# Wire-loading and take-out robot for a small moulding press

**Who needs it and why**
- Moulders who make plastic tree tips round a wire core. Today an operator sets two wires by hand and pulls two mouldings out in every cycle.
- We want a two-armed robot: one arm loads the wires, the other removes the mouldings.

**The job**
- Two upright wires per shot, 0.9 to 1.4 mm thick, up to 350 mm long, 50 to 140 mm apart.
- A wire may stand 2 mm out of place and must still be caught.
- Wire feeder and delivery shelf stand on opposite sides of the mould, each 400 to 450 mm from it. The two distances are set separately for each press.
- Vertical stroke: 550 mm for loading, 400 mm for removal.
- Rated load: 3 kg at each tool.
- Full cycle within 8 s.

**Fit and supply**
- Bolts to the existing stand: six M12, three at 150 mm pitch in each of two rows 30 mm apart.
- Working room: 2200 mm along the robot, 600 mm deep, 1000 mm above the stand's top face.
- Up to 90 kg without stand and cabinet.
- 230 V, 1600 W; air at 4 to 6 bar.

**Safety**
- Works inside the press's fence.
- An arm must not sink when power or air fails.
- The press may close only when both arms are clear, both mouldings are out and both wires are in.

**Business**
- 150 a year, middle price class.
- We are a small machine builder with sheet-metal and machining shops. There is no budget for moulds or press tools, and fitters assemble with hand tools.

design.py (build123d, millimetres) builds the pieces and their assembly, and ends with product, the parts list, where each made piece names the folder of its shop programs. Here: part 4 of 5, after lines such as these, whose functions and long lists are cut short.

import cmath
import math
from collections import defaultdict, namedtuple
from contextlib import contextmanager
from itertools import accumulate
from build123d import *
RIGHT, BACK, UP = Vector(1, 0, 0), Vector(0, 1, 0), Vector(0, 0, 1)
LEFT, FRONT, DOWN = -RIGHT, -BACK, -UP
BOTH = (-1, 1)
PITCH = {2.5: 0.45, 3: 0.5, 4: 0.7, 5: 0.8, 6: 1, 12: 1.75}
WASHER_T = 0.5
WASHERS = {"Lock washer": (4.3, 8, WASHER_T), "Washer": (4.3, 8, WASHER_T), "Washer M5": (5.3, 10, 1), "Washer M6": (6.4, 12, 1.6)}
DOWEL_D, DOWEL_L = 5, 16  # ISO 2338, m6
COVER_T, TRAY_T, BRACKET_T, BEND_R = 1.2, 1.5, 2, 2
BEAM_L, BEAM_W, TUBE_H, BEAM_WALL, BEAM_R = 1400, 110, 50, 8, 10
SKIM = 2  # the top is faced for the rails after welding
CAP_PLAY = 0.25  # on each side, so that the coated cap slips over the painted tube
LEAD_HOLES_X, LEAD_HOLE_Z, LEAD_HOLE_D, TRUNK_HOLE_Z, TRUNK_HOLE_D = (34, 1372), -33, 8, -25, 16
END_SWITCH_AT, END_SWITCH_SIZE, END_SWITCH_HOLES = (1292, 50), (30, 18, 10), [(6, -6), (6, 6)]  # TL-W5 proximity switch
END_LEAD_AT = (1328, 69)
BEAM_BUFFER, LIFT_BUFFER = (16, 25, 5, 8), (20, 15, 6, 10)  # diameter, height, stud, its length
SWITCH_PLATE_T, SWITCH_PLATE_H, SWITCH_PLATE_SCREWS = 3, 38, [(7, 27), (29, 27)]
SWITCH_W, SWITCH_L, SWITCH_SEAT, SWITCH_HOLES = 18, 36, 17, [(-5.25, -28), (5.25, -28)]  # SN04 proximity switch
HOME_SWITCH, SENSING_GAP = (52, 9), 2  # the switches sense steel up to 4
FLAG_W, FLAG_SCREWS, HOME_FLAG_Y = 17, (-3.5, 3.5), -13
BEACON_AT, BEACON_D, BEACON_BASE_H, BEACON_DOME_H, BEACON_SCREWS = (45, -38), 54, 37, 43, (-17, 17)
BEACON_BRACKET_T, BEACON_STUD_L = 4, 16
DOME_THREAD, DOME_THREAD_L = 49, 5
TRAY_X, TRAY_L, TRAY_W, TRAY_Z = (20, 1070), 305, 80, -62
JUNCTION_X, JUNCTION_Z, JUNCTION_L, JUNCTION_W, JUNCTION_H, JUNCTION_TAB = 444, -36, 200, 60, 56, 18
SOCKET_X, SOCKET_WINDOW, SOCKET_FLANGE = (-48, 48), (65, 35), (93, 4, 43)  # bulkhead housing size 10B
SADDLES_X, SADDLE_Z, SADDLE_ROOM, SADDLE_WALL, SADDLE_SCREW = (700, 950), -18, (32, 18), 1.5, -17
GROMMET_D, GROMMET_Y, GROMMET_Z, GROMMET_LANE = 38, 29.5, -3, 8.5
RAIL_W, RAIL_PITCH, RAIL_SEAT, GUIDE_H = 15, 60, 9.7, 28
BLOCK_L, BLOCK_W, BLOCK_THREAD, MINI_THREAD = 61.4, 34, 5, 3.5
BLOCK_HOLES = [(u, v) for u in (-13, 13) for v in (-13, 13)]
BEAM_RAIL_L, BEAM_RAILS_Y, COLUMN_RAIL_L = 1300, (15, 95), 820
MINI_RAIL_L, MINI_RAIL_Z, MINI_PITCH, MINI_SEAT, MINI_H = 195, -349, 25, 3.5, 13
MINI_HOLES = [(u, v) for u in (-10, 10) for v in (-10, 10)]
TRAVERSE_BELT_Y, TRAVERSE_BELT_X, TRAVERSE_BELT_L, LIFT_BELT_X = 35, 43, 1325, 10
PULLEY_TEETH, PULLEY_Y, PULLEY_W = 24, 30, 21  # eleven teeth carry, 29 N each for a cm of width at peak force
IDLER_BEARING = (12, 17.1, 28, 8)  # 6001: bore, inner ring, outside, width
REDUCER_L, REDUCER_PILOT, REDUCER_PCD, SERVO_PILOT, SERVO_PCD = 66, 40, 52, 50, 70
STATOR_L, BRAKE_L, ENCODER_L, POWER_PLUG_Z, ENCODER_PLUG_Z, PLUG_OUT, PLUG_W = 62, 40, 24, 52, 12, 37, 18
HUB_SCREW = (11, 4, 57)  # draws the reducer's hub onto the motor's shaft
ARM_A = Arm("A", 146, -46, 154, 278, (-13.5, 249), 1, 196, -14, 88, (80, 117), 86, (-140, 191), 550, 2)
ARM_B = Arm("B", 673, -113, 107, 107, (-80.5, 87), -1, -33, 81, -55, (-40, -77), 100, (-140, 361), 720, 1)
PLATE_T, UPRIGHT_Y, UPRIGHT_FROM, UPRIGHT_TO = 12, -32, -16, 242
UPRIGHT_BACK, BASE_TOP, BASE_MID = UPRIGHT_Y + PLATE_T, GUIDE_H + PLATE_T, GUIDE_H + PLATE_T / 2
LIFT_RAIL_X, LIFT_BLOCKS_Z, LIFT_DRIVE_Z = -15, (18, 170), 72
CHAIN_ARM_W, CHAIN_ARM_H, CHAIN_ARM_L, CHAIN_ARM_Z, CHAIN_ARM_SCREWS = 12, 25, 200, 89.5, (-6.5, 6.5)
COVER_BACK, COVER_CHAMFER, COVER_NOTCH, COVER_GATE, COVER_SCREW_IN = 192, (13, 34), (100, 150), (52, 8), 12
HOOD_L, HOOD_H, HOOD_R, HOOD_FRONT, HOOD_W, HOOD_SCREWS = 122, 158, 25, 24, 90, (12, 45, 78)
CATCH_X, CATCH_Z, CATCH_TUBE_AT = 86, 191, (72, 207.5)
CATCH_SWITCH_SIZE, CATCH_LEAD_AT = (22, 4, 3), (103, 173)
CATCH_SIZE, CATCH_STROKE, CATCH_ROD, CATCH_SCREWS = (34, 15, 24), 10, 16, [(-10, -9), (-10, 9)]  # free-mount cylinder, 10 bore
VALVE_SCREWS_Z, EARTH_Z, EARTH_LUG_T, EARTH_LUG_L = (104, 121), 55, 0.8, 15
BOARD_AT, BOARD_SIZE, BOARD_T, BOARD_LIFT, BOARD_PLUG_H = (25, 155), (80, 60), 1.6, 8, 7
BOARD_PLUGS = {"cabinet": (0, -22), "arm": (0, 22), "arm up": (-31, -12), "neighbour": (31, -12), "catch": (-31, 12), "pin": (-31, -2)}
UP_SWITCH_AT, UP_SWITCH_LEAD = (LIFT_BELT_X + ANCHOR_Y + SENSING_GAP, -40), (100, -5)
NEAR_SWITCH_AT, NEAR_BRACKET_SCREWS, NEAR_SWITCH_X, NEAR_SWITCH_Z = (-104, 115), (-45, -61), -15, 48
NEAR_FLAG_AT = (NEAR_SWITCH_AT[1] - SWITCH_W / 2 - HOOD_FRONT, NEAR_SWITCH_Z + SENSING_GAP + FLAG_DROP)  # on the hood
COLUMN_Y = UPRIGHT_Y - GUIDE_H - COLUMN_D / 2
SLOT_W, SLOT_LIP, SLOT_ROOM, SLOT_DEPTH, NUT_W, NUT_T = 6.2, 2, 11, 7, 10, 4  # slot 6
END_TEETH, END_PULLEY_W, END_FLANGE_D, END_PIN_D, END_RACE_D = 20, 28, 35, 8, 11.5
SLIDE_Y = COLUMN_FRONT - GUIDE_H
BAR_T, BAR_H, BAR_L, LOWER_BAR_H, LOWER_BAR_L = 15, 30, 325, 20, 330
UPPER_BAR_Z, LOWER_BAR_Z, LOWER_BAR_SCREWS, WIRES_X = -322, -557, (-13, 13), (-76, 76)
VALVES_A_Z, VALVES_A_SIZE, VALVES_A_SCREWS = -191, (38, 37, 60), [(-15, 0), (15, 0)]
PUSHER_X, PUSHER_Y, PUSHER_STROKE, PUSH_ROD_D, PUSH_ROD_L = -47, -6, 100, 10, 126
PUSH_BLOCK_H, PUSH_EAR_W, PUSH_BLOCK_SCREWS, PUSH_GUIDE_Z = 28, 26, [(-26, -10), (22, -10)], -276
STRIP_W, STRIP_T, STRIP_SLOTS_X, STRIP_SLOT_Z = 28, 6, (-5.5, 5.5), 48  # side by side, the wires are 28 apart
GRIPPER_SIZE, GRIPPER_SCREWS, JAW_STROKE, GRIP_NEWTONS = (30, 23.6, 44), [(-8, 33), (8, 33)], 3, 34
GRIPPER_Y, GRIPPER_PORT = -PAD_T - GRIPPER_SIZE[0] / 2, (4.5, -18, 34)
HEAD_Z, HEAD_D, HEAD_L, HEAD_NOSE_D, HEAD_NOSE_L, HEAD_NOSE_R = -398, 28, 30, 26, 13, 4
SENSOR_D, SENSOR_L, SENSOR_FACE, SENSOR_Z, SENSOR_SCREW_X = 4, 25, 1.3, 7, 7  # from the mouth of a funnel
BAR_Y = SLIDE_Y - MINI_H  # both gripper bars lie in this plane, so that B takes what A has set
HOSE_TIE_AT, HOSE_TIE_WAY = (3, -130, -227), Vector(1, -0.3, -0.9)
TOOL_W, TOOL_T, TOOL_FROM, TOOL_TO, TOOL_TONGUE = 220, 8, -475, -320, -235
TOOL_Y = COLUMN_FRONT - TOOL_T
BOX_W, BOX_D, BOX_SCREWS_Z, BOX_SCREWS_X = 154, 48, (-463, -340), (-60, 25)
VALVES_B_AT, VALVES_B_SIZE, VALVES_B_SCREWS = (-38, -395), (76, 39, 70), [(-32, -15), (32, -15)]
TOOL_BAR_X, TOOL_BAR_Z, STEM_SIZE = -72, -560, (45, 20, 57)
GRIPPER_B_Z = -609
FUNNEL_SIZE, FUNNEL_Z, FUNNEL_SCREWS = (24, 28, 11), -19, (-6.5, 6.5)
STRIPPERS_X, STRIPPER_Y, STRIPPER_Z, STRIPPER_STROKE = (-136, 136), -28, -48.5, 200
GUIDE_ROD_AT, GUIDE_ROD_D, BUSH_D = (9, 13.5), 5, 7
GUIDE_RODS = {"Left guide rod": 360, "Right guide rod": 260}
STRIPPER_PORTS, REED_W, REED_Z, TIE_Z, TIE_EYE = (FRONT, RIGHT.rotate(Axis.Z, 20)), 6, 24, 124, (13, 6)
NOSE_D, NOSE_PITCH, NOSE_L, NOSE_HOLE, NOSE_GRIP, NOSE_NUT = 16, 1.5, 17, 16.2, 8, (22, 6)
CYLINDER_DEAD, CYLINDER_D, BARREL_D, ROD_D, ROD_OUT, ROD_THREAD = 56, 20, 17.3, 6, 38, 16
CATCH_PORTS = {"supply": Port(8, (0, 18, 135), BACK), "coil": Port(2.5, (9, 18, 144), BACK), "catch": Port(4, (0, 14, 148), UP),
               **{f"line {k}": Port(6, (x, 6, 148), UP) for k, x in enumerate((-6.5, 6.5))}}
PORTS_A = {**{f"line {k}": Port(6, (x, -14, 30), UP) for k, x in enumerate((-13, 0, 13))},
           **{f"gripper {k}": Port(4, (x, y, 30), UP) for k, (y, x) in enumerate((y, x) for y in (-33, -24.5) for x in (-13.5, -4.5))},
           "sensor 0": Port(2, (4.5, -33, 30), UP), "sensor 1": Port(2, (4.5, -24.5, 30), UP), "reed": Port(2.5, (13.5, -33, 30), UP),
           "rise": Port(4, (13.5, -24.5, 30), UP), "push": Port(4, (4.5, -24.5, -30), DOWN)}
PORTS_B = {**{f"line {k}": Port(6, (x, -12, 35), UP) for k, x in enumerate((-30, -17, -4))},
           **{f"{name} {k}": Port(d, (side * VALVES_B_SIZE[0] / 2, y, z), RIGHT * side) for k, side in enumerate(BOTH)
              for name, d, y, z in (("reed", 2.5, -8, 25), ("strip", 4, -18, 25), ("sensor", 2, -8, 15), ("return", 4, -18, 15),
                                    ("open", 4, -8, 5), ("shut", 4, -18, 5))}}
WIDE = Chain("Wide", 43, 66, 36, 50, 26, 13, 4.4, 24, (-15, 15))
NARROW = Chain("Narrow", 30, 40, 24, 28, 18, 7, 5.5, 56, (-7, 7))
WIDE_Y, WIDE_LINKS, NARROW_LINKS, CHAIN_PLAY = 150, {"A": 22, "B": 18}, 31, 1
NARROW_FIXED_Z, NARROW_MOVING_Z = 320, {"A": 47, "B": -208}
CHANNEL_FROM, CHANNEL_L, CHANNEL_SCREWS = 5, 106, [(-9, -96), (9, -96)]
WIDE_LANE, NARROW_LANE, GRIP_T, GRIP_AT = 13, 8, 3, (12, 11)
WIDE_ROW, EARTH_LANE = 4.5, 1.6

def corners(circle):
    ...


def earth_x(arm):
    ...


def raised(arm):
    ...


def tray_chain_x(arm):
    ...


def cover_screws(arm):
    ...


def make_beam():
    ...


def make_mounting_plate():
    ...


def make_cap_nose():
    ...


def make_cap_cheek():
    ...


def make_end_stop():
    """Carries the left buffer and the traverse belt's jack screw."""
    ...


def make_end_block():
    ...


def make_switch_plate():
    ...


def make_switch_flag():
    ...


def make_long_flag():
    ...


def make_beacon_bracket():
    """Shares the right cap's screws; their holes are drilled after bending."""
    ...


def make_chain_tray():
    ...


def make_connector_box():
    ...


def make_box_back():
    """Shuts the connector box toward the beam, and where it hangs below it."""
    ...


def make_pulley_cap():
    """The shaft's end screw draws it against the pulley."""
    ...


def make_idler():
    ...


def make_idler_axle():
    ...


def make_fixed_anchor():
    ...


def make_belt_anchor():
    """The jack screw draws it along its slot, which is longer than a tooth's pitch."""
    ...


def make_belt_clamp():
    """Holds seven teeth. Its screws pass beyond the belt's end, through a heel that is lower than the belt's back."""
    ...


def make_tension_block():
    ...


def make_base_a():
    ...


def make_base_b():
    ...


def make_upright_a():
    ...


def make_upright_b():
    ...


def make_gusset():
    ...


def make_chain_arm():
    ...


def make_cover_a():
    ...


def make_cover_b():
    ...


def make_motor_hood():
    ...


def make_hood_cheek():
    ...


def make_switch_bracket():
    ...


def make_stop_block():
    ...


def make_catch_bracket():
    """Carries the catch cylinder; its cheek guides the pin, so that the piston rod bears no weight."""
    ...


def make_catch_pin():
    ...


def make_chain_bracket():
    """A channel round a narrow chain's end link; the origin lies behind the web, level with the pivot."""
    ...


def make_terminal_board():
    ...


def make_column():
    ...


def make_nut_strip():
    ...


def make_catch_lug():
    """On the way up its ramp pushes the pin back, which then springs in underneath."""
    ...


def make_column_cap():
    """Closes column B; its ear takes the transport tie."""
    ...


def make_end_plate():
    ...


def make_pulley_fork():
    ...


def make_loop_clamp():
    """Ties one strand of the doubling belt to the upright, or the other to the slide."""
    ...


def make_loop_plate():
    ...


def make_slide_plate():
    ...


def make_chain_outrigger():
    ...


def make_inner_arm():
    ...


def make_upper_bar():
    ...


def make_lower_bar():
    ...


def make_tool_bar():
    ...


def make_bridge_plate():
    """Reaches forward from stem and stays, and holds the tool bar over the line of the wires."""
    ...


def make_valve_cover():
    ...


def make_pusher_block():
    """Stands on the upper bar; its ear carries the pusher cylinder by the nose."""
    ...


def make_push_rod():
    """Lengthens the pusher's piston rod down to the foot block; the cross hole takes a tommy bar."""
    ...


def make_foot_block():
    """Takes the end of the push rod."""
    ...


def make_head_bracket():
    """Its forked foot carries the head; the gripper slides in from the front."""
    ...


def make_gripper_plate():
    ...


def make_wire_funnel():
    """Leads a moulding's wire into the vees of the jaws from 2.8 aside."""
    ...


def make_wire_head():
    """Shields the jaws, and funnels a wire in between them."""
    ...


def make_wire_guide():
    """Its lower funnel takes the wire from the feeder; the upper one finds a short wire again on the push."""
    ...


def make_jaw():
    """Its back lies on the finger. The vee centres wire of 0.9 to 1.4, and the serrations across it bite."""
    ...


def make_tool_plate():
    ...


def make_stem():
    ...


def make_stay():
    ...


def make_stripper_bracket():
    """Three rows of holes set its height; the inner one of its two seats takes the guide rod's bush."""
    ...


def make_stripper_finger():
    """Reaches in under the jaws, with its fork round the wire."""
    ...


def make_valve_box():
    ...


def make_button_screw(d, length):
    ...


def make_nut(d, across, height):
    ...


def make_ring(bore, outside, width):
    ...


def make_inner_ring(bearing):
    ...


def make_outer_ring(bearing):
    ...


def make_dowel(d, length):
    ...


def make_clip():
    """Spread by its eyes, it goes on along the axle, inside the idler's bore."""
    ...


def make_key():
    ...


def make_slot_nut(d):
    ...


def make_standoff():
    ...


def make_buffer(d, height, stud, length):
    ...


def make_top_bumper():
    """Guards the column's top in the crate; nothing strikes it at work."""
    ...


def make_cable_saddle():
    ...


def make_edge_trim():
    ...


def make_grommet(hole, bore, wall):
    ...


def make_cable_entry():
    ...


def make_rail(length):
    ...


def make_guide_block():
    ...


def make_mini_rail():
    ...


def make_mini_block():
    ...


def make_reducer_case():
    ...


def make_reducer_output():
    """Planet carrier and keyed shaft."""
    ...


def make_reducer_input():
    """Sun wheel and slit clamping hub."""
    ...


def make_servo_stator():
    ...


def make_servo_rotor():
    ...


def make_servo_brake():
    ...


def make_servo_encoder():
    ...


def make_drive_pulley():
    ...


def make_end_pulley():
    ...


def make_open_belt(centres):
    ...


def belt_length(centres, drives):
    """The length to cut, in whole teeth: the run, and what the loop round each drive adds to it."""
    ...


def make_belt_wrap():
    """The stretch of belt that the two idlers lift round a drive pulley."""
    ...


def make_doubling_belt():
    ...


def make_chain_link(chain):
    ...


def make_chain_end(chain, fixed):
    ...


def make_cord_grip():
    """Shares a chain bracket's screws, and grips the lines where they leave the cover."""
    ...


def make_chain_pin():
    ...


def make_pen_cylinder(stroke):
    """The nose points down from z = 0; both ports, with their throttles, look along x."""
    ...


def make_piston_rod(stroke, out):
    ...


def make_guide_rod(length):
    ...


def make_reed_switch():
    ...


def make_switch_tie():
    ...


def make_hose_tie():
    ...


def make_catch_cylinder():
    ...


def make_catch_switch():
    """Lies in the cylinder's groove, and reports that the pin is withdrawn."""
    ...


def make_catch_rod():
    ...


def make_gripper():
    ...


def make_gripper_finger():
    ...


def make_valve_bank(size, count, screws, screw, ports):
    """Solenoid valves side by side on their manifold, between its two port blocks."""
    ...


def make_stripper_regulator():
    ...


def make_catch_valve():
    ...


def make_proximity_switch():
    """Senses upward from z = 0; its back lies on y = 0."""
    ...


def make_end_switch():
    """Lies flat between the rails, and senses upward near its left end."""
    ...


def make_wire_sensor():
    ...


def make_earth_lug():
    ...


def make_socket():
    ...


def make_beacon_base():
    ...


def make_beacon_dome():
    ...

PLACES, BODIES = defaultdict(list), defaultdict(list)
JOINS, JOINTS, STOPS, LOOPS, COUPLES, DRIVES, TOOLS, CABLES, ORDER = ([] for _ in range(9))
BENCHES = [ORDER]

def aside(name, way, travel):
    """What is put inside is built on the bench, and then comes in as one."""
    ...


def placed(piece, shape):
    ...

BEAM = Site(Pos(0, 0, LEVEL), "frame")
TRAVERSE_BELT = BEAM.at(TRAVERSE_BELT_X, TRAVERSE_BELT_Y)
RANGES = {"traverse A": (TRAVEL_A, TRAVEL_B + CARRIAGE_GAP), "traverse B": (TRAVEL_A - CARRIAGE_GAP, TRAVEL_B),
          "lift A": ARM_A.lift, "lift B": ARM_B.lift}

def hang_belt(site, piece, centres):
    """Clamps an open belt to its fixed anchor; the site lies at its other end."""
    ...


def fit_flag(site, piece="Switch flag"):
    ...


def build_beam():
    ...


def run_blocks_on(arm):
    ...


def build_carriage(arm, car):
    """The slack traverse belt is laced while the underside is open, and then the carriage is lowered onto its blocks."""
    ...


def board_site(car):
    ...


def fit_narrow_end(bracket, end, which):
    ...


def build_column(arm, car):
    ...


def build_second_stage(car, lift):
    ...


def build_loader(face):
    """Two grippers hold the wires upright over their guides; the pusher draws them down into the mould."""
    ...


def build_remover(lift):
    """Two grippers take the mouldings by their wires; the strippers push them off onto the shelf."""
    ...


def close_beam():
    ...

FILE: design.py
def chain_site(arm, chain):
    """The fixed pivot of a chain: x runs toward the bend, y toward the moving run."""
    if chain is NARROW:
        return BEAM.at(arm.x + arm.chain_x, UPRIGHT_BACK + BRACKET_T + chain.h / 2, NARROW_FIXED_Z, UP, RIGHT).on(f"traverse {arm.name}")
    x = tray_chain_x(arm) - arm.side * chain.hole_at
    return BEAM.at(x, WIDE_Y, TRAY_Z + TRAY_T + chain.h / 2, LEFT * arm.side, BACK * arm.side)


def chain_end(arm, chain, travel=0):
    """The moving pivot in that frame, after so much travel of the axis."""
    if chain is NARROW:
        return complex(NARROW_MOVING_Z[arm.name] + arm.stages * travel - NARROW_FIXED_Z, UPRIGHT_BACK - TOOL_Y + 2 * BRACKET_T + chain.h)
    along = tray_chain_x(arm) - arm.x - arm.chain_arm_x - travel
    return complex(arm.side * along, CHAIN_ARM_Z + CHAIN_ARM_H / 2 - TRAY_Z - TRAY_T)


def chain_turns(arm, chain, travel=0):
    """The angle at each pivot of a chain that lies in two straight runs and one bend."""
    links, end = WIDE_LINKS[arm.name] if chain is WIDE else NARROW_LINKS, chain_end(arm, chain, travel)
    start, sweep = (links - chain.bend + end.real / chain.pitch) / 2, 180
    for _ in range(60):
        turns = [sweep / chain.bend * max(0, min(k + 1, start + chain.bend) - max(k, start)) for k in range(links)]
        miss = end - sum(cmath.rect(chain.pitch, math.radians(heading)) for heading in accumulate(turns))
        start += miss.real / (2 * chain.pitch)
        sweep -= math.degrees(miss.imag / (chain.pitch * (links - start)))
    return turns


def pivot_name(arm, chain, k):
    return f"{chain.name.lower()} chain {arm.name} {k + 1}"


def lay_chain(arm, chain, carried_by):
    """Gives the ends and the links, from the fixed end on."""
    link, reach, floor = chain_site(arm, chain), chain_end(arm, chain), chain.h / 2 - 3
    sites, end = [link], link.at(reach.real, reach.imag, x_dir=LEFT).on(carried_by)
    if chain is WIDE:
        link.put("Wide fixed end", BACK, 40)
        link.fix("Button screw M4x10", [(-chain.hole_at, -chain.h / 2 - TRAY_T, z) for z in chain.holes], FRONT)
        link.fix("Lock nut M4", [(-chain.hole_at, -floor, z) for z in chain.holes], BACK)
        end.put("Wide moving end", FRONT, 40)
        end.fix("Button screw M4x10", [(chain.hole_at, floor, z) for z in chain.holes], FRONT)
    else:
        fit_narrow_end(BEAM.at(arm.x + arm.chain_x, TOOL_Y, NARROW_MOVING_Z[arm.name]).on(carried_by), end, "moving")
    turns = chain_turns(arm, chain)
    for k, turn in enumerate(turns):
        link = link.at(chain.pitch * bool(k), x_dir=RIGHT.rotate(Axis.Z, turn))
        link = link.joint(pivot_name(arm, chain, k), "hinge", UP, range=(-turn - CHAIN_PLAY * bool(k), 184 / chain.bend - turn), limp=True)
        pinned = [link] * bool(k) + [end] * (k == len(turns) - 1) if chain is WIDE else []
        pins = [site.at(z_dir=way).copy("Chain pin") for site in pinned for way in (UP, DOWN)]
        link.step([link.copy(f"{chain.name} link"), *pins], "opened")
        sites.append(link)
    LOOPS.append({"between": [link.body, carried_by], "at": end.point(), "axis": end.way(UP)})
    return sites + [end]


def close_carriage(arm, car):
    """Serrated washers bite through the paint, and earth the covers on the carriage."""
    lift = UPRIGHT_TO - arm.cover_z
    BENCHES[-1].append({"put": [car.copy(f"Cover {arm.name}")], "path": [[0, 0, lift], [0, COVER_BACK, 0]]})
    for x, way in ((arm.left - COVER_T, LEFT), (arm.right + COVER_T, RIGHT)):
        car.fix_on("Lock washer", "Button screw M4x8", [(x, UPRIGHT_Y + PLATE_T / 2, z) for z in cover_screws(arm)], way)
    if arm is ARM_A:
        fit_flag(car.at(arm.left, HOME_FLAG_Y, BASE_MID, LEFT))
        hood = car.at(arm.base_right, HOOD_FRONT, BASE_TOP)
        with aside("motor hood", UP, HOOD_H + 20):
            band = hood.put("Motor hood")
            for y, way in ((0, FRONT), (HOOD_W + COVER_T, BACK)):
                JOINS.append([hood.at(y=y).put("Hood cheek", way), band, "weld"])  # TIG, ground flush
            flag = hood.at(COVER_T, *NEAR_FLAG_AT)
            fit_flag(flag, "Long flag")
            flag.fix("Lock nut M3", [(-COVER_T, y, 0) for y in FLAG_SCREWS], LEFT)
        hood.fix_on("Lock washer", "Button screw M4x8", [(COVER_T, y, -PLATE_T / 2) for y in HOOD_SCREWS], RIGHT)


# ---------------------------------------------------------------- Cables and hoses

BLACK, BLUE, PALE, EARTH = "black rubber", "#1c86d1 plastic", "#e4e2d6 plastic", "#9ab52a plastic"


def cable(d, finish, *through):
    CABLES.append({"d": d, "finish": finish, "through": list(through)})


def through_chain(sites, chain, y, z):
    fixed, *links, moving = sites
    relief = chain.hole_at + 8
    return [fixed.via(-relief, y, z, RIGHT), *[link.via(chain.pitch / 2, y, z, RIGHT) for link in links], moving.via(relief, y, z, RIGHT)]


def wire_beam(on_beam, on_box):
    """The leads of both end switches and the beacon run inside the tube to the sockets, whose earth contacts bond beam and box."""
    (near, far), z, trunk = LEAD_HOLES_X, LEAD_HOLE_Z, BEAM.at(JUNCTION_X, BEAM_W, TRUNK_HOLE_Z)
    x, top = HOME_SWITCH
    middle, beacon, socket = -SWITCH_PLATE_T - SWITCH_W / 2, BEAM_L + BEACON_AT[0], SOCKET_X[1] - SOCKET_WINDOW[0] / 2
    starts = ([BEAM.via(x, middle, top - SWITCH_L, DOWN), BEAM.via(x - 5, middle - 9, z - 13, (-1, -1.5, 0)), BEAM.via(near + 2, -24, z - 7, (-0.4, 0.5, 1))],
              [BEAM.via(beacon, BEACON_AT[1] - CAP_PLAY, 0, DOWN), BEAM.via(beacon - 30, -30, z + 8, (-1, 0.2, -0.2)), BEAM.via(far + 16, -22, z, (-1, 0.2, 0))])
    for side, hole, start in zip(BOTH, LEAD_HOLES_X, starts):
        cable(3, BLACK, *start, BEAM.via(hole, -4, z, BACK), BEAM.via(hole, 20, z, BACK), BEAM.via(hole - side * 35, 55, z, LEFT * side),
              trunk.via(side * 38, -55, 0, LEFT * side), trunk.via(side * 2, -20, 0, BACK), trunk.via(side * 2, 14, 0, BACK),
              trunk.via(side * socket, 28, 0, RIGHT * side))
    switch, hole = BEAM.at(*END_SWITCH_AT), BEAM.at(*END_LEAD_AT)
    # The end switch's lead lies low under carriage B's flag, and arches into its hole behind the flag's track
    cable(3, BLACK, switch.via(END_SWITCH_SIZE[0] / 2, 0, 4, RIGHT), hole.via(7, -20, 4, RIGHT), hole.via(18, -10, 7, (0, 1, 0.4)), hole.via(9, 0, 11, LEFT),
          hole.via(0, 0, 1.5, DOWN), hole.via(0, 0, -8, DOWN),
          hole.via(-25, 0, TRUNK_HOLE_Z + 3, LEFT), trunk.via(30, -41, 3, LEFT), trunk.via(0, -14, 3, BACK), trunk.via(0, 14, 3, BACK), trunk.via(socket, 32, 3, RIGHT))
    cable(3, EARTH, trunk.via(-socket, 26, -15, RIGHT), trunk.via(-4, 14, -12, FRONT), on_beam)
    cable(3, EARTH, trunk.via(socket + 14, 18 + TRAY_T, 3, FRONT), trunk.via(14, 6, 9, (-1, 0, 0.3)), on_box)


def wire_carriage(arm, car, wide):
    s, onward, board = arm.side, RIGHT * arm.side, board_site(car)
    motor_x, valve_x = LIFT_BELT_X + PULLEY_Y, arm.gussets[1]
    valve = car.at(valve_x, UPRIGHT_BACK)
    level = CHAIN_ARM_Z + (CHAIN_ARM_H + WIDE.h) / 2

    def from_socket(lane, row):
        box = BEAM.at(JUNCTION_X, BEAM_W + TRAY_T + GROMMET_Y + GROMMET_LANE * lane, JUNCTION_Z + GROMMET_Z - WIDE_ROW * row)
        way = [box.via(-s * x, 0, 0, -onward) for x in (SOCKET_X[1] + SOCKET_WINDOW[0] / 2, JUNCTION_L / 2 + 15)]
        if arm is ARM_B:
            y, z = BEAM_W + SADDLE_WALL + SADDLE_ROOM[0] / 2 + GROMMET_LANE * lane, SADDLE_Z - WIDE_ROW * row
            way += [BEAM.via(x + side * 8, y, z, RIGHT) for side, x in zip(BOTH, SADDLES_X)]
        return way + through_chain(wide, WIDE, -WIDE_ROW * row, WIDE_LANE * lane * s)

    def plug(name):
        return board.via(*BOARD_PLUGS[name], BOARD_T + BOARD_PLUG_H, DOWN)

    for lane, z in ((-1, POWER_PLUG_Z), (0, STATOR_L + ENCODER_PLUG_Z)):
        socket = car.at(arm.motor_x - s * PLUG_W / 2, TRAVERSE_BELT_Y + PULLEY_Y + PLUG_OUT, BASE_TOP + REDUCER_L + z)
        cable(7, BLACK, *from_socket(lane, 1), *[socket.via(x, 0, 0, onward) for x in ((-45, 0) if arm is ARM_A else (0,))])
    for lane, y in ((-1, POWER_PLUG_Z), (1, STATOR_L + BRAKE_L + ENCODER_PLUG_Z)):
        y, start = UPRIGHT_BACK + REDUCER_L + y, WIDE_Y + WIDE_LANE * lane
        cable(7, BLACK, *from_socket(lane, -1), car.via(motor_x + s * 10, start + 0.5 * (y - start), level - 4.5, (s * 54, y - start, 0)),
              car.via(motor_x + s * PLUG_OUT, y, LIFT_DRIVE_Z + PLUG_W / 2, DOWN))
    cable(7, BLACK, *from_socket(1, 1), car.via(motor_x - 4, 112, level + 12, FRONT), plug("cabinet"))
    cable(8, BLUE, *from_socket(0, -1), car.via(valve_x - s * 40, WIDE_Y, level, onward), car.via(valve_x, WIDE_Y - 40, level + 8, FRONT),
          valve.port(CATCH_PORTS["supply"], -1))
    cable(3, EARTH, *from_socket(EARTH_LANE, 0), car.via(valve_x - s * 45, WIDE_Y + EARTH_LANE * WIDE_LANE, level, onward), car.via(valve_x, 110, level - 6, FRONT),
          car.via(valve_x, 40, level - 10, FRONT), car.via(earth_x(arm), 2, EARTH_Z + 35, (0, -1, -0.5)),
          car.via(earth_x(arm), UPRIGHT_BACK + WASHER_T + 2, EARTH_Z + EARTH_LUG_L, DOWN))
    (x, low), (lead, z), middle = UP_SWITCH_AT, UP_SWITCH_LEAD, UPRIGHT_Y - SWITCH_W / 2
    cable(2.5, BLACK, car.via(x + SWITCH_L, middle, low, RIGHT), car.via(lead - 7, middle - 2, z - 7, (1, 0, 1)), car.via(lead, UPRIGHT_Y, z, BACK),
          car.via(lead, UPRIGHT_BACK, z, BACK), car.via(lead, UPRIGHT_BACK / 2, z + 10, UP), car.via(lead, UPRIGHT_BACK / 2, 100, UP),
          car.via(76, 12, 140, LEFT), plug("arm up"))
    cable(2.5, BLACK, valve.port(CATCH_PORTS["coil"]), car.via(valve_x - s * 24, 22, 160, -onward), plug("catch"))
    if arm is ARM_B:
        x, y = NEAR_SWITCH_AT[0] + NEAR_SWITCH_X, NEAR_SWITCH_AT[1] - SWITCH_W / 2
        z = BASE_TOP + NEAR_SWITCH_Z - SWITCH_L
        cable(2.5, BLACK, car.via(x, y, z, DOWN), car.via(x, y - 9, z - 7, (0, -1, 0.25)), car.via(x + 22, 30, 100, (0.5, -0.3, 1)),
              car.via(-30, 14, 130, (1, 0, 0.3)), plug("neighbour"))
    x, z = s * CATCH_TUBE_AT[0], CATCH_TUBE_AT[1]
    cable(4, BLUE, valve.port(CATCH_PORTS["catch"]), car.via(x, UPRIGHT_BACK + 17, z - 17, UP), car.via(x, UPRIGHT_BACK, z, FRONT),
          car.via(x, UPRIGHT_Y, z, FRONT), car.via(s * CATCH_X, COLUMN_Y + 4, z, FRONT))
    (length, _, height), (x, z) = CATCH_SWITCH_SIZE, CATCH_LEAD_AT
    cable(2.5, BLACK, car.via(s * (CATCH_X + length / 2), COLUMN_Y, CATCH_Z - (CATCH_SIZE[2] + height) / 2, onward), car.via(s * (x + 4), COLUMN_Y + 12, z + 2, BACK),
          car.via(s * x, UPRIGHT_Y, z, BACK), car.via(s * x, UPRIGHT_BACK, z, BACK), car.via(s * (x - 25), 18, z - 20, -onward), plug("pin"))


def wire_arm(arm, car, narrow):
    """Two air tubes and the valves' multicore cross from the carriage to the tool."""
    tool, board = car.on(narrow[-1].body), board_site(car)
    grip = car.at(arm.chain_x, UPRIGHT_BACK + BRACKET_T + GRIP_AT[0], NARROW_FIXED_Z + CHANNEL_SCREWS[0][1] + GRIP_AT[1])
    for lane, finish in ((-1, BLUE), (0, BLUE), (1, BLACK)):
        if finish is BLUE:
            start = [car.at(arm.gussets[1], UPRIGHT_BACK).port(CATCH_PORTS[f"line {lane + 1}"])]
        else:
            start = [board.via(*BOARD_PLUGS["arm"], BOARD_T + BOARD_PLUG_H, UP), car.via(BOARD_AT[0] + arm.side * 30, 16, 192, (arm.side, 0, 0.5))]
        start += [grip.via(NARROW_LANE * lane, 0, z, UP) for z in (-6, 6)]
        if arm is ARM_A:
            end = [tool.via(arm.chain_x - 12 + NARROW_LANE * lane, SLIDE_Y - 11, -48, (-1, -0.4, -1)), tool.via(17 + 8 * lane, SLIDE_Y - 14, -108, (-0.6, 0, -1)),
                   tool.at(0, SLIDE_Y, VALVES_A_Z).port(PORTS_A[f"line {lane + 1}"], -1)]
        else:
            end = [tool.via(arm.chain_x + NARROW_LANE * lane, TOOL_Y - 12, TOOL_TO, DOWN),
                   tool.at(VALVES_B_AT[0], TOOL_Y, VALVES_B_AT[1]).port(PORTS_B[f"line {lane + 1}"], -1)]
        cable(6, finish, *start, *through_chain(narrow, NARROW, 0, NARROW_LANE * lane), *end)


def to_sensor(strip, side, mouth):
    """A sensor's lead drops beside its gripper, and turns in from behind."""
    z, end = mouth + SENSOR_Z, GRIPPER_Y + SENSOR_FACE + SENSOR_L
    return [strip.via(side * 14, GRIPPER_Y - 8, 40, (0, 0.3, -1)), strip.via(side * 16, -9, z + 9, (0, 1, -1.2)), strip.via(side * 16, end, z, BACK),
            strip.via(side * 8, end + 8, z, LEFT * side), strip.via(0, end, z, FRONT)]


def hose_loader(face):
    """The hoses bow out toward the front, which gives them the length for the pusher's stroke; the sensors' leads run with them."""
    pusher, valves = face.on("pusher"), face.at(z=VALVES_A_Z)

    def bundle(row, side, deep):
        fixed, moving = face.at(2 * side, deep * row, 2 * side), pusher.at(2 * side, (deep - 2) * row, 2 * side * row)
        way = [fixed.via(-16, -34, -134, (-0.5, -0.5, 1)), fixed.via(-45, -72, -127, (-0.4, -1, -0.3)),
               fixed.via(-50, -113, -189, (0.4, -0.6, -1)), fixed.via(*HOSE_TIE_AT, HOSE_TIE_WAY)]
        if row > 0:
            return way + [fixed.via(53, -130, -272, (0.6, 0.4, -1)), moving.via(70, -90, -320, (0.2, 0.8, -1))]
        return way + [fixed.via(20, -130, -255, DOWN), moving.via(-3, -120, -288, (-1, 0.5, -0.7)), moving.via(-60, -80, -323, (-1, 0.7, -0.9))]

    for k, (row, wire) in enumerate(zip(BOTH, WIRES_X)):
        strip = pusher.at(wire, -MINI_H - BAR_T, HEAD_Z + STRIP_T)
        for n, side in enumerate(BOTH):
            cable(4, PALE, valves.port(PORTS_A[f"gripper {2 * k + n}"]), *bundle(row, side, 2),
                  strip.via(side * GRIPPER_PORT[0], GRIPPER_Y + GRIPPER_PORT[1], GRIPPER_PORT[2], DOWN))
        cable(2, PALE, valves.port(PORTS_A[f"sensor {k}"]), *bundle(row, 0, 4.4), *to_sensor(strip, row, -STRIP_T - HEAD_L))
    face.at(*HOSE_TIE_AT, BACK, HOSE_TIE_WAY).put("Bundle tie", "tied")
    nose, top = pusher.at(PUSHER_X, PUSHER_Y, UPPER_BAR_Z + BAR_H / 2 + PUSH_BLOCK_H), PUSHER_STROKE + CYLINDER_DEAD
    cable(4, PALE, valves.port(PORTS_A["rise"]), face.via(10, -28, -128, (-0.2, -0.3, 1)), face.via(-22, -60, -106, (-1, -0.7, 0)),
          nose.via(-3, -CYLINDER_D - 34, top + 2, (-0.4, 0.8, -0.6)), nose.via(0, -CYLINDER_D, top - 9, BACK))
    cable(4, PALE, valves.port(PORTS_A["push"]), face.via(8, -34, -262, DOWN), pusher.via(4, -36, -322, DOWN), pusher.via(-16, -40, -342, LEFT),
          nose.via(2, -CYLINDER_D - 16, -10, UP), nose.via(0, -CYLINDER_D, 9, BACK))
    cable(2.5, PALE, valves.port(PORTS_A["reed"]), face.via(12, -34, -126, (-0.2, -0.3, 1)), face.via(-22, -60, -102, (-1, -0.7, 0)),
          nose.via(-8, -CYLINDER_D - 34, top + 4, (-0.4, 0.8, -0.6)), nose.via(-14, -2, top - 2, BACK), nose.via(-7, 13, top - 6, (1, 0.3, -0.5)),
          nose.via(0, (BARREL_D + REED_W) / 2, PUSHER_STROKE + REED_Z + 12, DOWN))


def hose_remover(lift):
    """On each side four hoses and two leads leave the valve box; those for the lower ports are tied to the stripper's barrel."""
    valves, bar = lift.at(VALVES_B_AT[0], TOOL_Y, VALVES_B_AT[1]), lift.at(TOOL_BAR_X, BAR_Y - BAR_T, TOOL_BAR_Z)
    top, reed = STRIPPER_STROKE + CYLINDER_DEAD - 9, STRIPPER_STROKE + REED_Z - 12
    for k, (s, wire, x, ports, wall) in enumerate(zip(BOTH, WIRES_X, STRIPPERS_X, STRIPPER_PORTS, (-TOOL_W / 2, BOX_W - TOOL_W / 2))):
        barrel, strip = bar.at(x, STRIPPER_Y, STRIPPER_Z), bar.at(wire, 0, GRIPPER_B_Z - TOOL_BAR_Z)
        nose = barrel.at(x_dir=ports)

        def leaving(name):
            port = PORTS_B[f"{name} {k}"]
            return [valves.port(port), valves.via(wall - VALVES_B_AT[0], *port.at[1:], port.way)]

        def tied(a, b):
            eye = nose.at(TIE_EYE[0] + a, TIE_EYE[1] + b, TIE_Z)
            return [eye.via(-2, 14, 60, (0.2, -0.5, -1)), eye.via(0, 0, 3, DOWN), eye.via(0, 0, -3, DOWN)]

        def to_gripper(a, b):
            if s < 0:
                bow = strip.at(b, -a, b)
                return tied(a, b) + [bow.via(-14, -48, 98, (1, -0.1, -0.3)), bow.via(38, -46, 74, DOWN), bow.via(19, -42, 56 - 2 * b, (-1, 0.1, -0.4))]
            bow = barrel.at(0, b, -a)
            return tied(a, b) + [bow.via(-9, 20, 96, (-1, 0, -0.5)), bow.via(-36, -6, 72, (-1, -0.8, -1))]

        cable(4, PALE, *leaving("strip"), nose.via(CYLINDER_D + 14, 15, top - 2, FRONT), nose.via(CYLINDER_D, 0, top, LEFT))
        cable(4, PALE, *leaving("return"), *tied(1.5, -3.5), nose.via(CYLINDER_D + 15, 0, 26, DOWN), nose.via(CYLINDER_D, 0, 9, LEFT))
        for name, side, place in (("open", -1, (3.5, 0.5)), ("shut", 1, (0.5, 4))):
            cable(4, PALE, *leaving(name), *to_gripper(*place), strip.via(side * GRIPPER_PORT[0], GRIPPER_Y + GRIPPER_PORT[1], GRIPPER_PORT[2], DOWN))
        cable(2, PALE, *leaving("sensor"), *to_gripper(-3, 3), *to_sensor(strip, 1, FUNNEL_Z - FUNNEL_SIZE[2]))
        lead = (BARREL_D + REED_W) / 2
        cable(2.5, BLACK, *leaving("reed"), barrel.via(9, lead + 9, reed - 13, (-1, -1, 0)), barrel.via(0, lead, reed, UP))


def build_robot():
    build_beam()
    carriages = {arm: run_blocks_on(arm) for arm in (ARM_A, ARM_B)}
    hang_belt(TRAVERSE_BELT, "Traverse belt", TRAVERSE_BELT_L)
    for arm, car in carriages.items():
        build_carriage(arm, car)
    wire_beam(*close_beam())
    for arm, car in carriages.items():
        tool = build_column(arm, car)
        if arm is ARM_A:
            tool = build_second_stage(car, tool)
            build_loader(tool)
            hose_loader(tool)
        else:
            build_remover(tool)
            hose_remover(tool)
        wire_carriage(arm, car, lay_chain(arm, WIDE, car.body))
        wire_arm(arm, car, lay_chain(arm, NARROW, tool.body))
        close_carriage(arm, car)


# ---------------------------------------------------------------- One cycle

def jaws(arm, opening):
    return {f"gripper {arm.name}{k} {hand}": opening for k in (1, 2) for hand in ("left", "right")}


PICK_B, SHELF_B, WIRE_ROOM = 44, 480, 3
# A's jaws let the wires go where B's will shut on them, a little lower, so that their ends clear B's grippers.
MOULD_A = ARM_B.x + TOOL_BAR_X - ARM_A.x
LOAD_A = (PICK_B + GRIPPER_B_Z - WIRE_ROOM - (HEAD_Z + STRIP_T - PUSHER_STROKE)) / ARM_A.stages
PICKING = {"lift A": LOAD_A, "lift B": PICK_B, "pusher": PUSHER_STROKE}  # A at the feeder, B in the mould
CYCLE = [
    (0.4, {**PICKING, **jaws(ARM_A, JAW_STROKE), **jaws(ARM_B, JAW_STROKE)}),
    (0.2, {**jaws(ARM_A, 0), **jaws(ARM_B, 0)}),
    (0.8, {"lift A": raised(ARM_A), "lift B": raised(ARM_B), "pusher": 0}),
    (1.1, {"traverse A": MOULD_A, "traverse B": SHELF_B}),
    (0.8, {"lift A": LOAD_A, "lift B": 160}),
    (0.8, {"pusher": PUSHER_STROKE, "stripper 1": 150, "stripper 2": 150, **jaws(ARM_B, JAW_STROKE)}),  # wires in, mouldings off
    (0.2, jaws(ARM_A, JAW_STROKE)),
    (0.8, {"lift A": raised(ARM_A), "lift B": raised(ARM_B), "pusher": 0, "stripper 1": 0, "stripper 2": 0}),
    (1.1, {"traverse A": 0, "traverse B": 0}),
    (0.8, PICKING),
]


def cycle_show(rate=20):
    pose, show = defaultdict(float), []
    for seconds, goal in CYCLE:
        count = round(seconds * rate) if goal.keys() & RANGES.keys() else 1
        for step in range(1, count + 1):
            share = (1 - math.cos(math.pi * step / count)) / 2
            move = {name: round(pose[name] + share * (value - pose[name]), 3) for name, value in goal.items()}
            for arm in (ARM_A, ARM_B):
                for chain, axis in ((WIDE, f"traverse {arm.name}"), (NARROW, f"lift {arm.name}")):
                    if axis in move:
                        turns = [now - drawn for now, drawn in zip(chain_turns(arm, chain, move[axis]), chain_turns(arm, chain))]
                        move |= {pivot_name(arm, chain, k): round(turn, 3) for k, turn in enumerate(turns) if k != len(turns) - 3}
            show.append({"move": move, "seconds": seconds / count, "steady": True})
        pose |= goal
    return show


# ---------------------------------------------------------------- Bill of materials

ALU, PROFILE, SHEET = "aluminium 6061-T6", "aluminium 6063-T6", "steel DC01"
MADE = {
    ("mild steel S235", "#a9aaae paint"): ["Beam", "Mounting plate"],
    (SHEET, "#2f93d6 paint"): ["Cap nose", "Cap cheek", "Chain tray", "Cover A", "Cover B", "Motor hood", "Hood cheek", "Valve cover", "Valve box"],
    ("mild steel S235", "#2f93d6 paint"): ["Beacon bracket"],
    (SHEET, "black paint"): ["Connector box", "Box back"],
    ("mild steel S235", "zinc steel"): ["Nut strip", "Switch plate", "Switch flag", "Long flag", "Switch bracket", "Chain bracket", "Column cap",
                                        "Belt anchor", "Fixed anchor", "Push rod", "Stripper finger"],
    (PROFILE, "aluminium"): ["Column", "Inner arm", "Upper bar", "Lower bar", "Tool bar"],
    (ALU, "aluminium"): ["End stop", "End block", "Idler", "Tension block", "Base A", "Base B", "Upright A", "Upright B", "Gusset", "Chain arm",
                         "Stop block", "Catch bracket", "End plate", "Pulley fork", "Loop clamp", "Loop plate", "Slide plate", "Chain outrigger",
                         "Pusher block", "Foot block", "Head bracket", "Gripper plate", "Tool plate", "Stem", "Stay", "Bridge plate", "Stripper bracket"],
    ("steel C45", "blackened steel"): ["Idler axle", "Pulley cap", "Catch pin", "Catch lug", "Belt clamp"],
    ("case-hardening steel 16MnCr5", "blackened steel"): ["Jaw"],
    ("acetal (POM)", "black plastic"): ["Wire head", "Wire guide"],
    ("acetal (POM)", "#e4e2d6 plastic"): ["Wire funnel"],
    ("FR4", "green plastic"): ["Terminal board"],
}


def thread(d, start, way, length, male=False, pitch=None):
    return {"male": male, "d": d, "pitch": pitch or PITCH[d], "from": list(start), "to": list(Vector(start) + way * length)}


def unit(name, material, finish, parts):
    """The pieces of one bought unit, each with its grams and threads."""
    return {piece: {"bought": name, "material": material, "finish": finish, "grams": grams, **({"threads": threads} if threads else {})}
            for piece, (grams, *threads) in parts.items()}


def pen_cylinder(name, stroke, out, grams):
    sold_as = f"round air cylinder ISO 6432, double acting, 16 bore x {stroke}, magnetic piston, with exhaust throttles"
    return unit(sold_as, "stainless steel 304", "stainless steel", {
        f"{name} cylinder": (grams[0], thread(NOSE_D, (0, 0, 0), DOWN, NOSE_L, True, NOSE_PITCH)),
        f"{name} rod": (grams[1], thread(ROD_D, (0, 0, -ROD_OUT - out), UP, ROD_THREAD, True))})

def bill_of_materials():
    pieces = {name: {"folder": name.lower().replace(" ", "_"), "material": material, "finish": finish}
              for (material, finish), names in MADE.items() for name in names}
    # Every thread without a lock nut or serrated washer goes in with medium-strength threadlocker.
    standards = {"Screw": ("ISO4762", "blackened steel"), "Button screw": ("ISO7380", "zinc steel"),
                 "Countersunk screw": ("ISO10642", "blackened steel"), "Set screw": ("ISO4026", "blackened steel"),
                 "Nut": ("ISO4032", "zinc steel"), "Thin nut": ("ISO4035", "zinc steel"), "Lock nut": ("ISO10511", "zinc steel"),
                 "Washer": ("ISO7089", "zinc steel")}
    for name in PLACES:
        kind, _, size = name.rpartition(" ")
        if kind in standards and size.startswith("M"):
            pieces[name] = {"bought": f"{standards[kind][0]} {size}", "finish": standards[kind][1]}
    pieces |= {name: {"bought": sold_as} for name, sold_as in {
        "Dowel": "ISO2338 5x16", "Pulley pin": "ISO2338 8x40", "Idler bearing inner": "BEARING 6001",
        "Idler bearing outer": "BEARING 6001"}.items()}
    hard, belt, nylon = "bearing steel 100Cr6", "#c9c6b2 plastic", "#2a2b2e plastic"
    cuts = f"{belt_length(TRAVERSE_BELT_L, 2)} (traverse), {belt_length(ARM_A.belt_l, 1)} (lift A) and {belt_length(ARM_B.belt_l, 1)} (lift B)"
    for parts in (
        unit("linear ball guide size 15: HGR15 rail, HGH15CA blocks", hard, "steel", {
            "Beam rail": (1880,), "Column rail": (1190,), "Guide block": (180, *[thread(4, (x, y, GUIDE_H), DOWN, BLOCK_THREAD) for x, y in BLOCK_HOLES])}),
        unit("miniature linear ball guide MGN12H", hard, "steel", {
            "Miniature rail": (125,), "Miniature block": (54, *[thread(3, (x, y, MINI_H), DOWN, MINI_THREAD) for x, y in MINI_HOLES])}),
        unit("planetary reducer 5:1, frame 60, heavy-duty output bearings for 1500 N radial, sealed and greased", "steel C45", "aluminium", {
            "Reducer case": (560, *[thread(5, (x, y, 0), UP, 11) for x, y in corners(REDUCER_PCD)],
                             *[thread(5, (x, y, REDUCER_L), DOWN, 11) for x, y in corners(SERVO_PCD)]),
            "Reducer output": (230, thread(5, (0, 0, -35), UP, 14)),
            "Reducer input": (120, thread(4, Vector(HUB_SCREW) + FRONT * 4.5, FRONT, 9))}),
        unit("AC servo motor 230 V 400 W, 60 flange, 1.27 Nm, 3000 rpm, 17-bit absolute encoder; 24 V spring brake on the lifts", "steel C45", "black paint", {
            "Servo stator": (720,), "Servo rotor": (280,), "Servo brake": (500,), "Servo encoder": (150,)}),
        unit(f"open timing belt HTD 5M-20, polyurethane with high-flex steel cords for back idlers of 40, cut to {cuts}", "TPU", belt, {
            "Traverse belt": (105,), "Lift belt A": (45,), "Lift belt B": (58,), "Traverse belt wrap": (5,), "Lift belt wrap": (5,)}),
        unit("timing pulley HTD 5M-20, 24 teeth, hobbed, flanged, bore 14 H7 with keyway", ALU, "aluminium", {"Drive pulley": (60,)}),
        unit("idler timing pulley HTD 5M-25, 20 teeth, hobbed, flanged, with two sealed ball bearings of 8 bore", ALU, "aluminium", {
            "End pulley": (46,), "End pulley races": (9,)}),
        unit("endless timing belt HTD 1640-5M-25, polyurethane with high-flex steel cords", "TPU", belt, {"Doubling belt": (160,)}),
        unit("drag chain 26 x 50, R 63", "PA6-GF30", nylon, {"Wide link": (42,), "Wide fixed end": (20,), "Wide moving end": (20,)}),
        unit("drag chain 26 x 50, R 63", "acetal (POM)", "#cfd23a plastic", {"Chain pin": (1.5,)}),
        unit("drag chain 18 x 28, R 53", "PA6-GF30", nylon, {"Narrow link": (14,), "Narrow fixed end": (24,), "Narrow moving end": (24,)}),
        pen_cylinder("Pusher", PUSHER_STROKE, PUSHER_STROKE, (105, 43)),
        pen_cylinder("Stripper", STRIPPER_STROKE, 0, (130, 63)),
        unit("cylinder mounting nut M16 x 1.5", "steel C45", "zinc steel", {"Nose nut": (10, thread(NOSE_D, (0, 0, 0), UP, NOSE_NUT[1], pitch=NOSE_PITCH))}),
        *[unit(f"ground shaft 5 h6 x {length}, one end M5 x 8, spanner flats", hard, "steel", {
            name: (round(0.154 * length), thread(GUIDE_ROD_D, (0, 0, 0), UP, 8, True))}) for name, length in GUIDE_RODS.items()],
        unit("wrapped plain bush ISO 3547 5 x 7 x 8, PTFE lined", "phosphor bronze", "brass", {"Guide bush": (1.1,)}),
        unit("free-mount air cylinder 10 bore x 10, spring extended, with reed switch 24 V", ALU, "aluminium", {
            "Catch cylinder": (34,), "Catch switch": (1,), "Catch rod": (4, thread(4, (-CATCH_SIZE[0] / 2 - CATCH_ROD, 0, 0), RIGHT, 10, True))}),
        unit("parallel gripper cylinder, double acting, 16 bore, 6 stroke, 34 N", ALU, "aluminium", {
            "Gripper": (105, *[thread(4, (GRIPPER_SIZE[0] / 2, y, z), LEFT, 6.5) for y, z in GRIPPER_SCREWS]), "Gripper finger": (3,)}),
        unit("manifold with two 5/2 solenoid valves, 24 V 0.4 W, one with twin outlets, push-in fittings and three sensor sockets", ALU, "aluminium", {
            "Valve bank A": (160,)}),
        unit("manifold with four 5/2 solenoid valves, 24 V 0.4 W, a regulator for two of them, push-in fittings and four sensor sockets", ALU, "aluminium", {
            "Valve bank B": (380,), "Stripper regulator": (45,)}),
        unit("3/2 solenoid valve 24 V 2.5 W on a sub-base with through ports and push-in fittings", ALU, "aluminium", {"Catch valve": (70,)}),
        unit("inductive proximity switch SN04, 24 V, normally closed", "ABS", "#ee7a3c plastic", {"Proximity switch": (22,)}),
        unit("inductive proximity switch SN04, 24 V, normally open", "ABS", "#ee7a3c plastic", {"Arm up switch": (22,)}),
        unit("flat inductive proximity switch TL-W5, 24 V, normally closed", "ABS", "black plastic", {"End switch": (12,)}),
        unit("inductive proximity sensor 4 x 25, smooth barrel, 24 V, senses 2.5", "stainless steel 304", "stainless steel", {"Wire sensor": (2,)}),
        unit("reed switch 24 V, two-wire", "PA6", "black plastic", {"Reed switch": (5,)}),
        unit("cable tie 3.6 x 100", "PA6", "black plastic", {"Hose tie": (0.5,), "Switch tie": (0.4,), "Bundle tie": (0.2,)}),
        unit("LED beacon 24 V 3 W", "ABS", "#d8d8d8 plastic", {"Beacon base": (
            90, thread(DOME_THREAD, (0, 0, BEACON_BASE_H), UP, DOME_THREAD_L, True, 1.5), *[thread(4, (x, 0, 0), DOWN, BEACON_STUD_L, True) for x in BEACON_SCREWS])}),
        unit("LED beacon 24 V 3 W", "PC", "#f0281e plastic", {"Beacon dome": (20, thread(DOME_THREAD, (0, 0, 0), UP, DOME_THREAD_L + 1, pitch=1.5))}),
        unit("keyed power inlet connector size 10B: 8 contacts 400 V 16 A and earth, 36 signal contacts, air 8 mm", "PC", "#3a3a3c plastic", {
            "Socket": (220,)}),
        unit("urethane buffer 16 x 25, stud M5", "TPU", BLACK, {"Beam buffer": (9, thread(5, (0, 0, 0), DOWN, BEAM_BUFFER[3], True))}),
        unit("urethane buffer 20 x 15, stud M6", "TPU", BLACK, {"Lift buffer": (10, thread(LIFT_BUFFER[2], (0, 0, 0), DOWN, LIFT_BUFFER[3], True))}),
        unit("urethane block 22 x 30 x 18 with two steel sleeves", "TPU", "#ee7a3c plastic", {"Top bumper": (15,)}),
        unit("self-adhesive grommet strip for 1.2 sheet", "rubber", BLACK, {"Edge trim": (1,)}),
        unit("cable entry grommet for a hole of 38, seven lines", "rubber", BLACK, {"Grommet": (5,)}),
        unit("open grommet for a hole of 16", "rubber", BLACK, {"Trunk grommet": (1,)}),
        unit("open grommet for a hole of 8", "rubber", BLACK, {"Lead grommet": (0.5,)}),
        unit("open grommet for a hole of 8, short", "rubber", BLACK, {"Top grommet": (0.4,)}),
        unit("cable saddle 32 x 18", "PA6", nylon, {"Cable saddle": (3,)}),
        unit("cord grip for three lines of 6", "PA6", nylon, {"Cord grip": (6,)}),
        *[unit(f"slot nut M{d}, slot 6", "steel C45", "zinc steel", {name: (3, thread(d, (0, 0, -1), DOWN, NUT_T + 1))})
          for name, d in (("Slot nut", 4), ("Anchor nut", 5))],
        unit("hexagon standoff M3 x 8, male and female", "brass C360", "brass", {
            "Standoff": (1.8, thread(3, (0, 0, 0), DOWN, 6, True), thread(3, (0, 0, BOARD_LIFT), DOWN, 6))}),
        unit("parallel key DIN 6885 B 5 x 5 x 18", "steel C45", "steel", {"Key": (3.5,)}),
        unit("crimp ring terminal M4 for 1.5 mm2, earth lug", "copper", "zinc steel", {"Earth lug": (0.8,)}),
        unit("serrated lock washer DIN 6798 A 4.3", "spring steel", "zinc steel", {"Lock washer": (0.15,)}),
        unit("washer ISO 7092 M4", "steel C45", "zinc steel", {"Washer": (0.15,)}),
        unit("shim ring 8 x 11 x 1", "steel C45", "steel", {"Shim": (0.35,)}),
        unit("circlip, retaining ring for shafts DIN 471 12 x 1", "spring steel", "blackened steel", {"Clip": (0.5,)}),
    ):
        pieces |= parts
    return pieces


if __name__ == "__main__":
    build_robot()
    assembly = Compound(children=[
        *placed("Beam", make_beam()),  # Beam
        *placed("Mounting plate", make_mounting_plate()),  # Mounting plate
        *placed("Beam rail", make_rail(BEAM_RAIL_L)),  # Beam rail
        *placed("Guide block", make_guide_block()),  # Guide block
        *placed("Base A", make_base_a()),  # Base A
        *placed("Idler axle", make_idler_axle()),  # Idler axle
        *placed("Gusset", make_gusset()),  # Gusset
        *placed("Dowel", make_dowel(DOWEL_D, DOWEL_L)),  # Dowel
        *placed("Upright A", make_upright_a()),  # Upright A
        *placed("Stop block", make_stop_block()),  # Stop block
        *placed("Lift buffer", make_buffer(*LIFT_BUFFER)),  # Lift buffer
        *placed("Catch bracket", make_catch_bracket()),  # Catch bracket
        *placed("Arm up switch", make_proximity_switch()),  # Arm up switch
        *placed("Standoff", make_standoff()),  # Standoff
        *placed("Terminal board", make_terminal_board()),  # Terminal board
        *placed("Catch valve", make_catch_valve()),  # Catch valve
        *placed("Lock washer", make_ring(*WASHERS["Lock washer"])),  # Lock washer
        *placed("Earth lug", make_earth_lug()),  # Earth lug
        *placed("Chain bracket", make_chain_bracket()),  # Chain bracket
        *placed("Narrow fixed end", make_chain_end(NARROW, fixed=True)),  # Narrow fixed end
        *placed("Lock nut M4", make_nut(4, 7, 5)),  # Lock nut M4
        *placed("Cord grip", make_cord_grip()),  # Cord grip
        *placed("Loop clamp", make_loop_clamp()),  # Loop clamp
        *placed("Reducer case", make_reducer_case()),  # Reducer case
        *placed("Reducer output", make_reducer_output()),  # Reducer output
        *placed("Reducer input", make_reducer_input()),  # Reducer input
        *placed("Key", make_key()),  # Key
        *placed("Drive pulley", make_drive_pulley()),  # Drive pulley
        *placed("Pulley cap", make_pulley_cap()),  # Pulley cap
        *placed("Idler", make_idler()),  # Idler
        *placed("Idler bearing inner", make_inner_ring(IDLER_BEARING)),  # Idler bearing inner
        *placed("Idler bearing outer", make_outer_ring(IDLER_BEARING)),  # Idler bearing outer
        *placed("Clip", make_clip()),  # Clip
        *placed("Servo stator", make_servo_stator()),  # Servo stator
        *placed("Servo rotor", make_servo_rotor()),  # Servo rotor
        *placed("Servo encoder", make_servo_encoder()),  # Servo encoder
        *placed("Servo brake", make_servo_brake()),  # Servo brake
        *placed("Lift belt wrap", make_belt_wrap()),  # Lift belt wrap
        *placed("Traverse belt wrap", make_belt_wrap()),  # Traverse belt wrap
        *placed("Chain arm", make_chain_arm()),  # Chain arm
        *placed("Base B", make_base_b()),  # Base B
        *placed("Upright B", make_upright_b()),  # Upright B
        *placed("Beam buffer", make_buffer(*BEAM_BUFFER)),  # Beam buffer
        *placed("Switch bracket", make_switch_bracket()),  # Switch bracket
        *placed("Proximity switch", make_proximity_switch()),  # Proximity switch
        *placed("Fixed anchor", make_fixed_anchor()),  # Fixed anchor
        *placed("Belt anchor", make_belt_anchor()),  # Belt anchor
        *placed("Traverse belt", make_open_belt(TRAVERSE_BELT_L)),  # Traverse belt
        *placed("Belt clamp", make_belt_clamp()),  # Belt clamp
        *placed("End stop", make_end_stop()),  # End stop
        *placed("End block", make_end_block()),  # End block
        *placed("Nut M4", make_nut(4, 7, 3.2)),  # Nut M4
        *placed("Switch plate", make_switch_plate()),  # Switch plate
        *placed("End switch", make_end_switch()),  # End switch
        *placed("Cap nose", make_cap_nose()),  # Cap nose
        *placed("Cap cheek", make_cap_cheek()),  # Cap cheek
        *placed("Beacon bracket", make_beacon_bracket()),  # Beacon bracket
        *placed("Beacon base", make_beacon_base()),  # Beacon base
        *placed("Beacon dome", make_beacon_dome()),  # Beacon dome
        *placed("Chain tray", make_chain_tray()),  # Chain tray
        *placed("Cable saddle", make_cable_saddle()),  # Cable saddle
        *placed("Lead grommet", make_grommet(LEAD_HOLE_D, 4, BEAM_WALL)),  # Lead grommet
        *placed("Trunk grommet", make_grommet(TRUNK_HOLE_D, 11, BEAM_WALL)),  # Trunk grommet
        *placed("Top grommet", make_grommet(LEAD_HOLE_D, 4, BEAM_WALL - SKIM)),  # Top grommet
        *placed("Box back", make_box_back()),  # Box back
        *placed("Connector box", make_connector_box()),  # Connector box
        *placed("Socket", make_socket()),  # Socket
        *placed("Grommet", make_cable_entry()),  # Grommet
        *placed("Column", make_column()),  # Column
        *placed("Nut strip", make_nut_strip()),  # Nut strip
        *placed("Column rail", make_rail(COLUMN_RAIL_L)),  # Column rail
        *placed("Anchor nut", make_slot_nut(5)),  # Anchor nut
        *placed("Slot nut", make_slot_nut(4)),  # Slot nut
        *placed("Catch lug", make_catch_lug()),  # Catch lug
        *placed("Lift belt A", make_open_belt(ARM_A.belt_l)),  # Lift belt A
        *placed("Tension block", make_tension_block()),  # Tension block
        *placed("Catch cylinder", make_catch_cylinder()),  # Catch cylinder
        *placed("Catch rod", make_catch_rod()),  # Catch rod
        *placed("Catch switch", make_catch_switch()),  # Catch switch
        *placed("Catch pin", make_catch_pin()),  # Catch pin
        *placed("End plate", make_end_plate()),  # End plate
        *placed("Pulley fork", make_pulley_fork()),  # Pulley fork
        *placed("Top bumper", make_top_bumper()),  # Top bumper
        *placed("End pulley", make_end_pulley()),  # End pulley
        *placed("End pulley races", make_ring(END_PIN_D, END_RACE_D, END_PULLEY_W)),  # End pulley races
        *placed("Shim", make_ring(8.05, 11, 1)),  # Shim
        *placed("Doubling belt", make_doubling_belt()),  # Doubling belt
        *placed("Pulley pin", make_dowel(END_PIN_D, 40)),  # Pulley pin
        *placed("Loop plate", make_loop_plate()),  # Loop plate
        *placed("Slide plate", make_slide_plate()),  # Slide plate
        *placed("Chain outrigger", make_chain_outrigger()),  # Chain outrigger
        *placed("Inner arm", make_inner_arm()),  # Inner arm
        *placed("Valve bank A", make_valve_bank(VALVES_A_SIZE, 2, VALVES_A_SCREWS, 3, PORTS_A)),  # Valve bank A
        *placed("Valve cover", make_valve_cover()),  # Valve cover
        *placed("Miniature rail", make_mini_rail()),  # Miniature rail
        *placed("Miniature block", make_mini_block()),  # Miniature block
        *placed("Pusher block", make_pusher_block()),  # Pusher block
        *placed("Pusher rod", make_piston_rod(PUSHER_STROKE, PUSHER_STROKE)),  # Pusher rod
        *placed("Pusher cylinder", make_pen_cylinder(PUSHER_STROKE)),  # Pusher cylinder
        *placed("Nose nut", make_nut(NOSE_D, *NOSE_NUT)),  # Nose nut
        *placed("Upper bar", make_upper_bar()),  # Upper bar
        *placed("Thin nut M6", make_nut(6, 10, 3)),  # Thin nut M6
        *placed("Push rod", make_push_rod()),  # Push rod
        *placed("Foot block", make_foot_block()),  # Foot block
        *placed("Lower bar", make_lower_bar()),  # Lower bar
        *placed("Head bracket", make_head_bracket()),  # Head bracket
        *placed("Gripper", make_gripper()),  # Gripper
        *placed("Gripper finger", make_gripper_finger()),  # Gripper finger
        *placed("Jaw", make_jaw()),  # Jaw
        *placed("Wire head", make_wire_head()),  # Wire head
        *placed("Wire sensor", make_wire_sensor()),  # Wire sensor
        *placed("Washer", make_ring(*WASHERS["Washer"])),  # Washer
        *placed("Washer M5", make_ring(*WASHERS["Washer M5"])),  # Washer M5
        *placed("Washer M6", make_ring(*WASHERS["Washer M6"])),  # Washer M6
        *placed("Wire guide", make_wire_guide()),  # Wire guide
        *placed("Bundle tie", make_ring(12, 14, 3.6)),  # Bundle tie
        *placed("Wide fixed end", make_chain_end(WIDE, fixed=True)),  # Wide fixed end
        *placed("Wide moving end", make_chain_end(WIDE, fixed=False)),  # Wide moving end
        *placed("Wide link", make_chain_link(WIDE)),  # Wide link
        *placed("Chain pin", make_chain_pin()),  # Chain pin
        *placed("Narrow moving end", make_chain_end(NARROW, fixed=False)),  # Narrow moving end
        *placed("Narrow link", make_chain_link(NARROW)),  # Narrow link
        *placed("Cover A", make_cover_a()),  # Cover A
        *placed("Switch flag", make_switch_flag()),  # Switch flag
        *placed("Long flag", make_long_flag()),  # Long flag
        *placed("Motor hood", make_motor_hood()),  # Motor hood
        *placed("Hood cheek", make_hood_cheek()),  # Hood cheek
        *placed("Lock nut M3", make_nut(3, 5.5, 4)),  # Lock nut M3
        *placed("Lift belt B", make_open_belt(ARM_B.belt_l)),  # Lift belt B
        *placed("Column cap", make_column_cap()),  # Column cap
        *placed("Tool plate", make_tool_plate()),  # Tool plate
        *placed("Stay", make_stay()),  # Stay
        *placed("Stem", make_stem()),  # Stem
        *placed("Tool bar", make_tool_bar()),  # Tool bar
        *placed("Bridge plate", make_bridge_plate()),  # Bridge plate
        *placed("Valve bank B", make_valve_bank(VALVES_B_SIZE, 4, VALVES_B_SCREWS, 4, PORTS_B)),  # Valve bank B
        *placed("Stripper regulator", make_stripper_regulator()),  # Stripper regulator
        *placed("Valve box", make_valve_box()),  # Valve box
        *placed("Edge trim", make_edge_trim()),  # Edge trim
        *placed("Gripper plate", make_gripper_plate()),  # Gripper plate
        *placed("Wire funnel", make_wire_funnel()),  # Wire funnel
        *placed("Stripper bracket", make_stripper_bracket()),  # Stripper bracket
        *placed("Guide bush", make_ring(GUIDE_ROD_D + 0.06, BUSH_D + 0.04, NOSE_GRIP)),  # Guide bush
        *placed("Stripper cylinder", make_pen_cylinder(STRIPPER_STROKE)),  # Stripper cylinder
        *placed("Stripper rod", make_piston_rod(STRIPPER_STROKE, 0)),  # Stripper rod
        *placed("Stripper finger", make_stripper_finger()),  # Stripper finger
        *placed("Left guide rod", make_guide_rod(GUIDE_RODS["Left guide rod"])),  # Left guide rod
        *placed("Reed switch", make_reed_switch()),  # Reed switch
        *placed("Switch tie", make_switch_tie()),  # Switch tie
        *placed("Hose tie", make_hose_tie()),  # Hose tie
        *placed("Right guide rod", make_guide_rod(GUIDE_RODS["Right guide rod"])),  # Right guide rod
        *placed("Cover B", make_cover_b()),  # Cover B
        *placed("Button screw M2.5x8", make_button_screw(2.5, 8)),  # Button screw M2.5x8
        *placed("Button screw M3x6", make_button_screw(3, 6)),  # Button screw M3x6
        *placed("Button screw M4x8", make_button_screw(4, 8)),  # Button screw M4x8
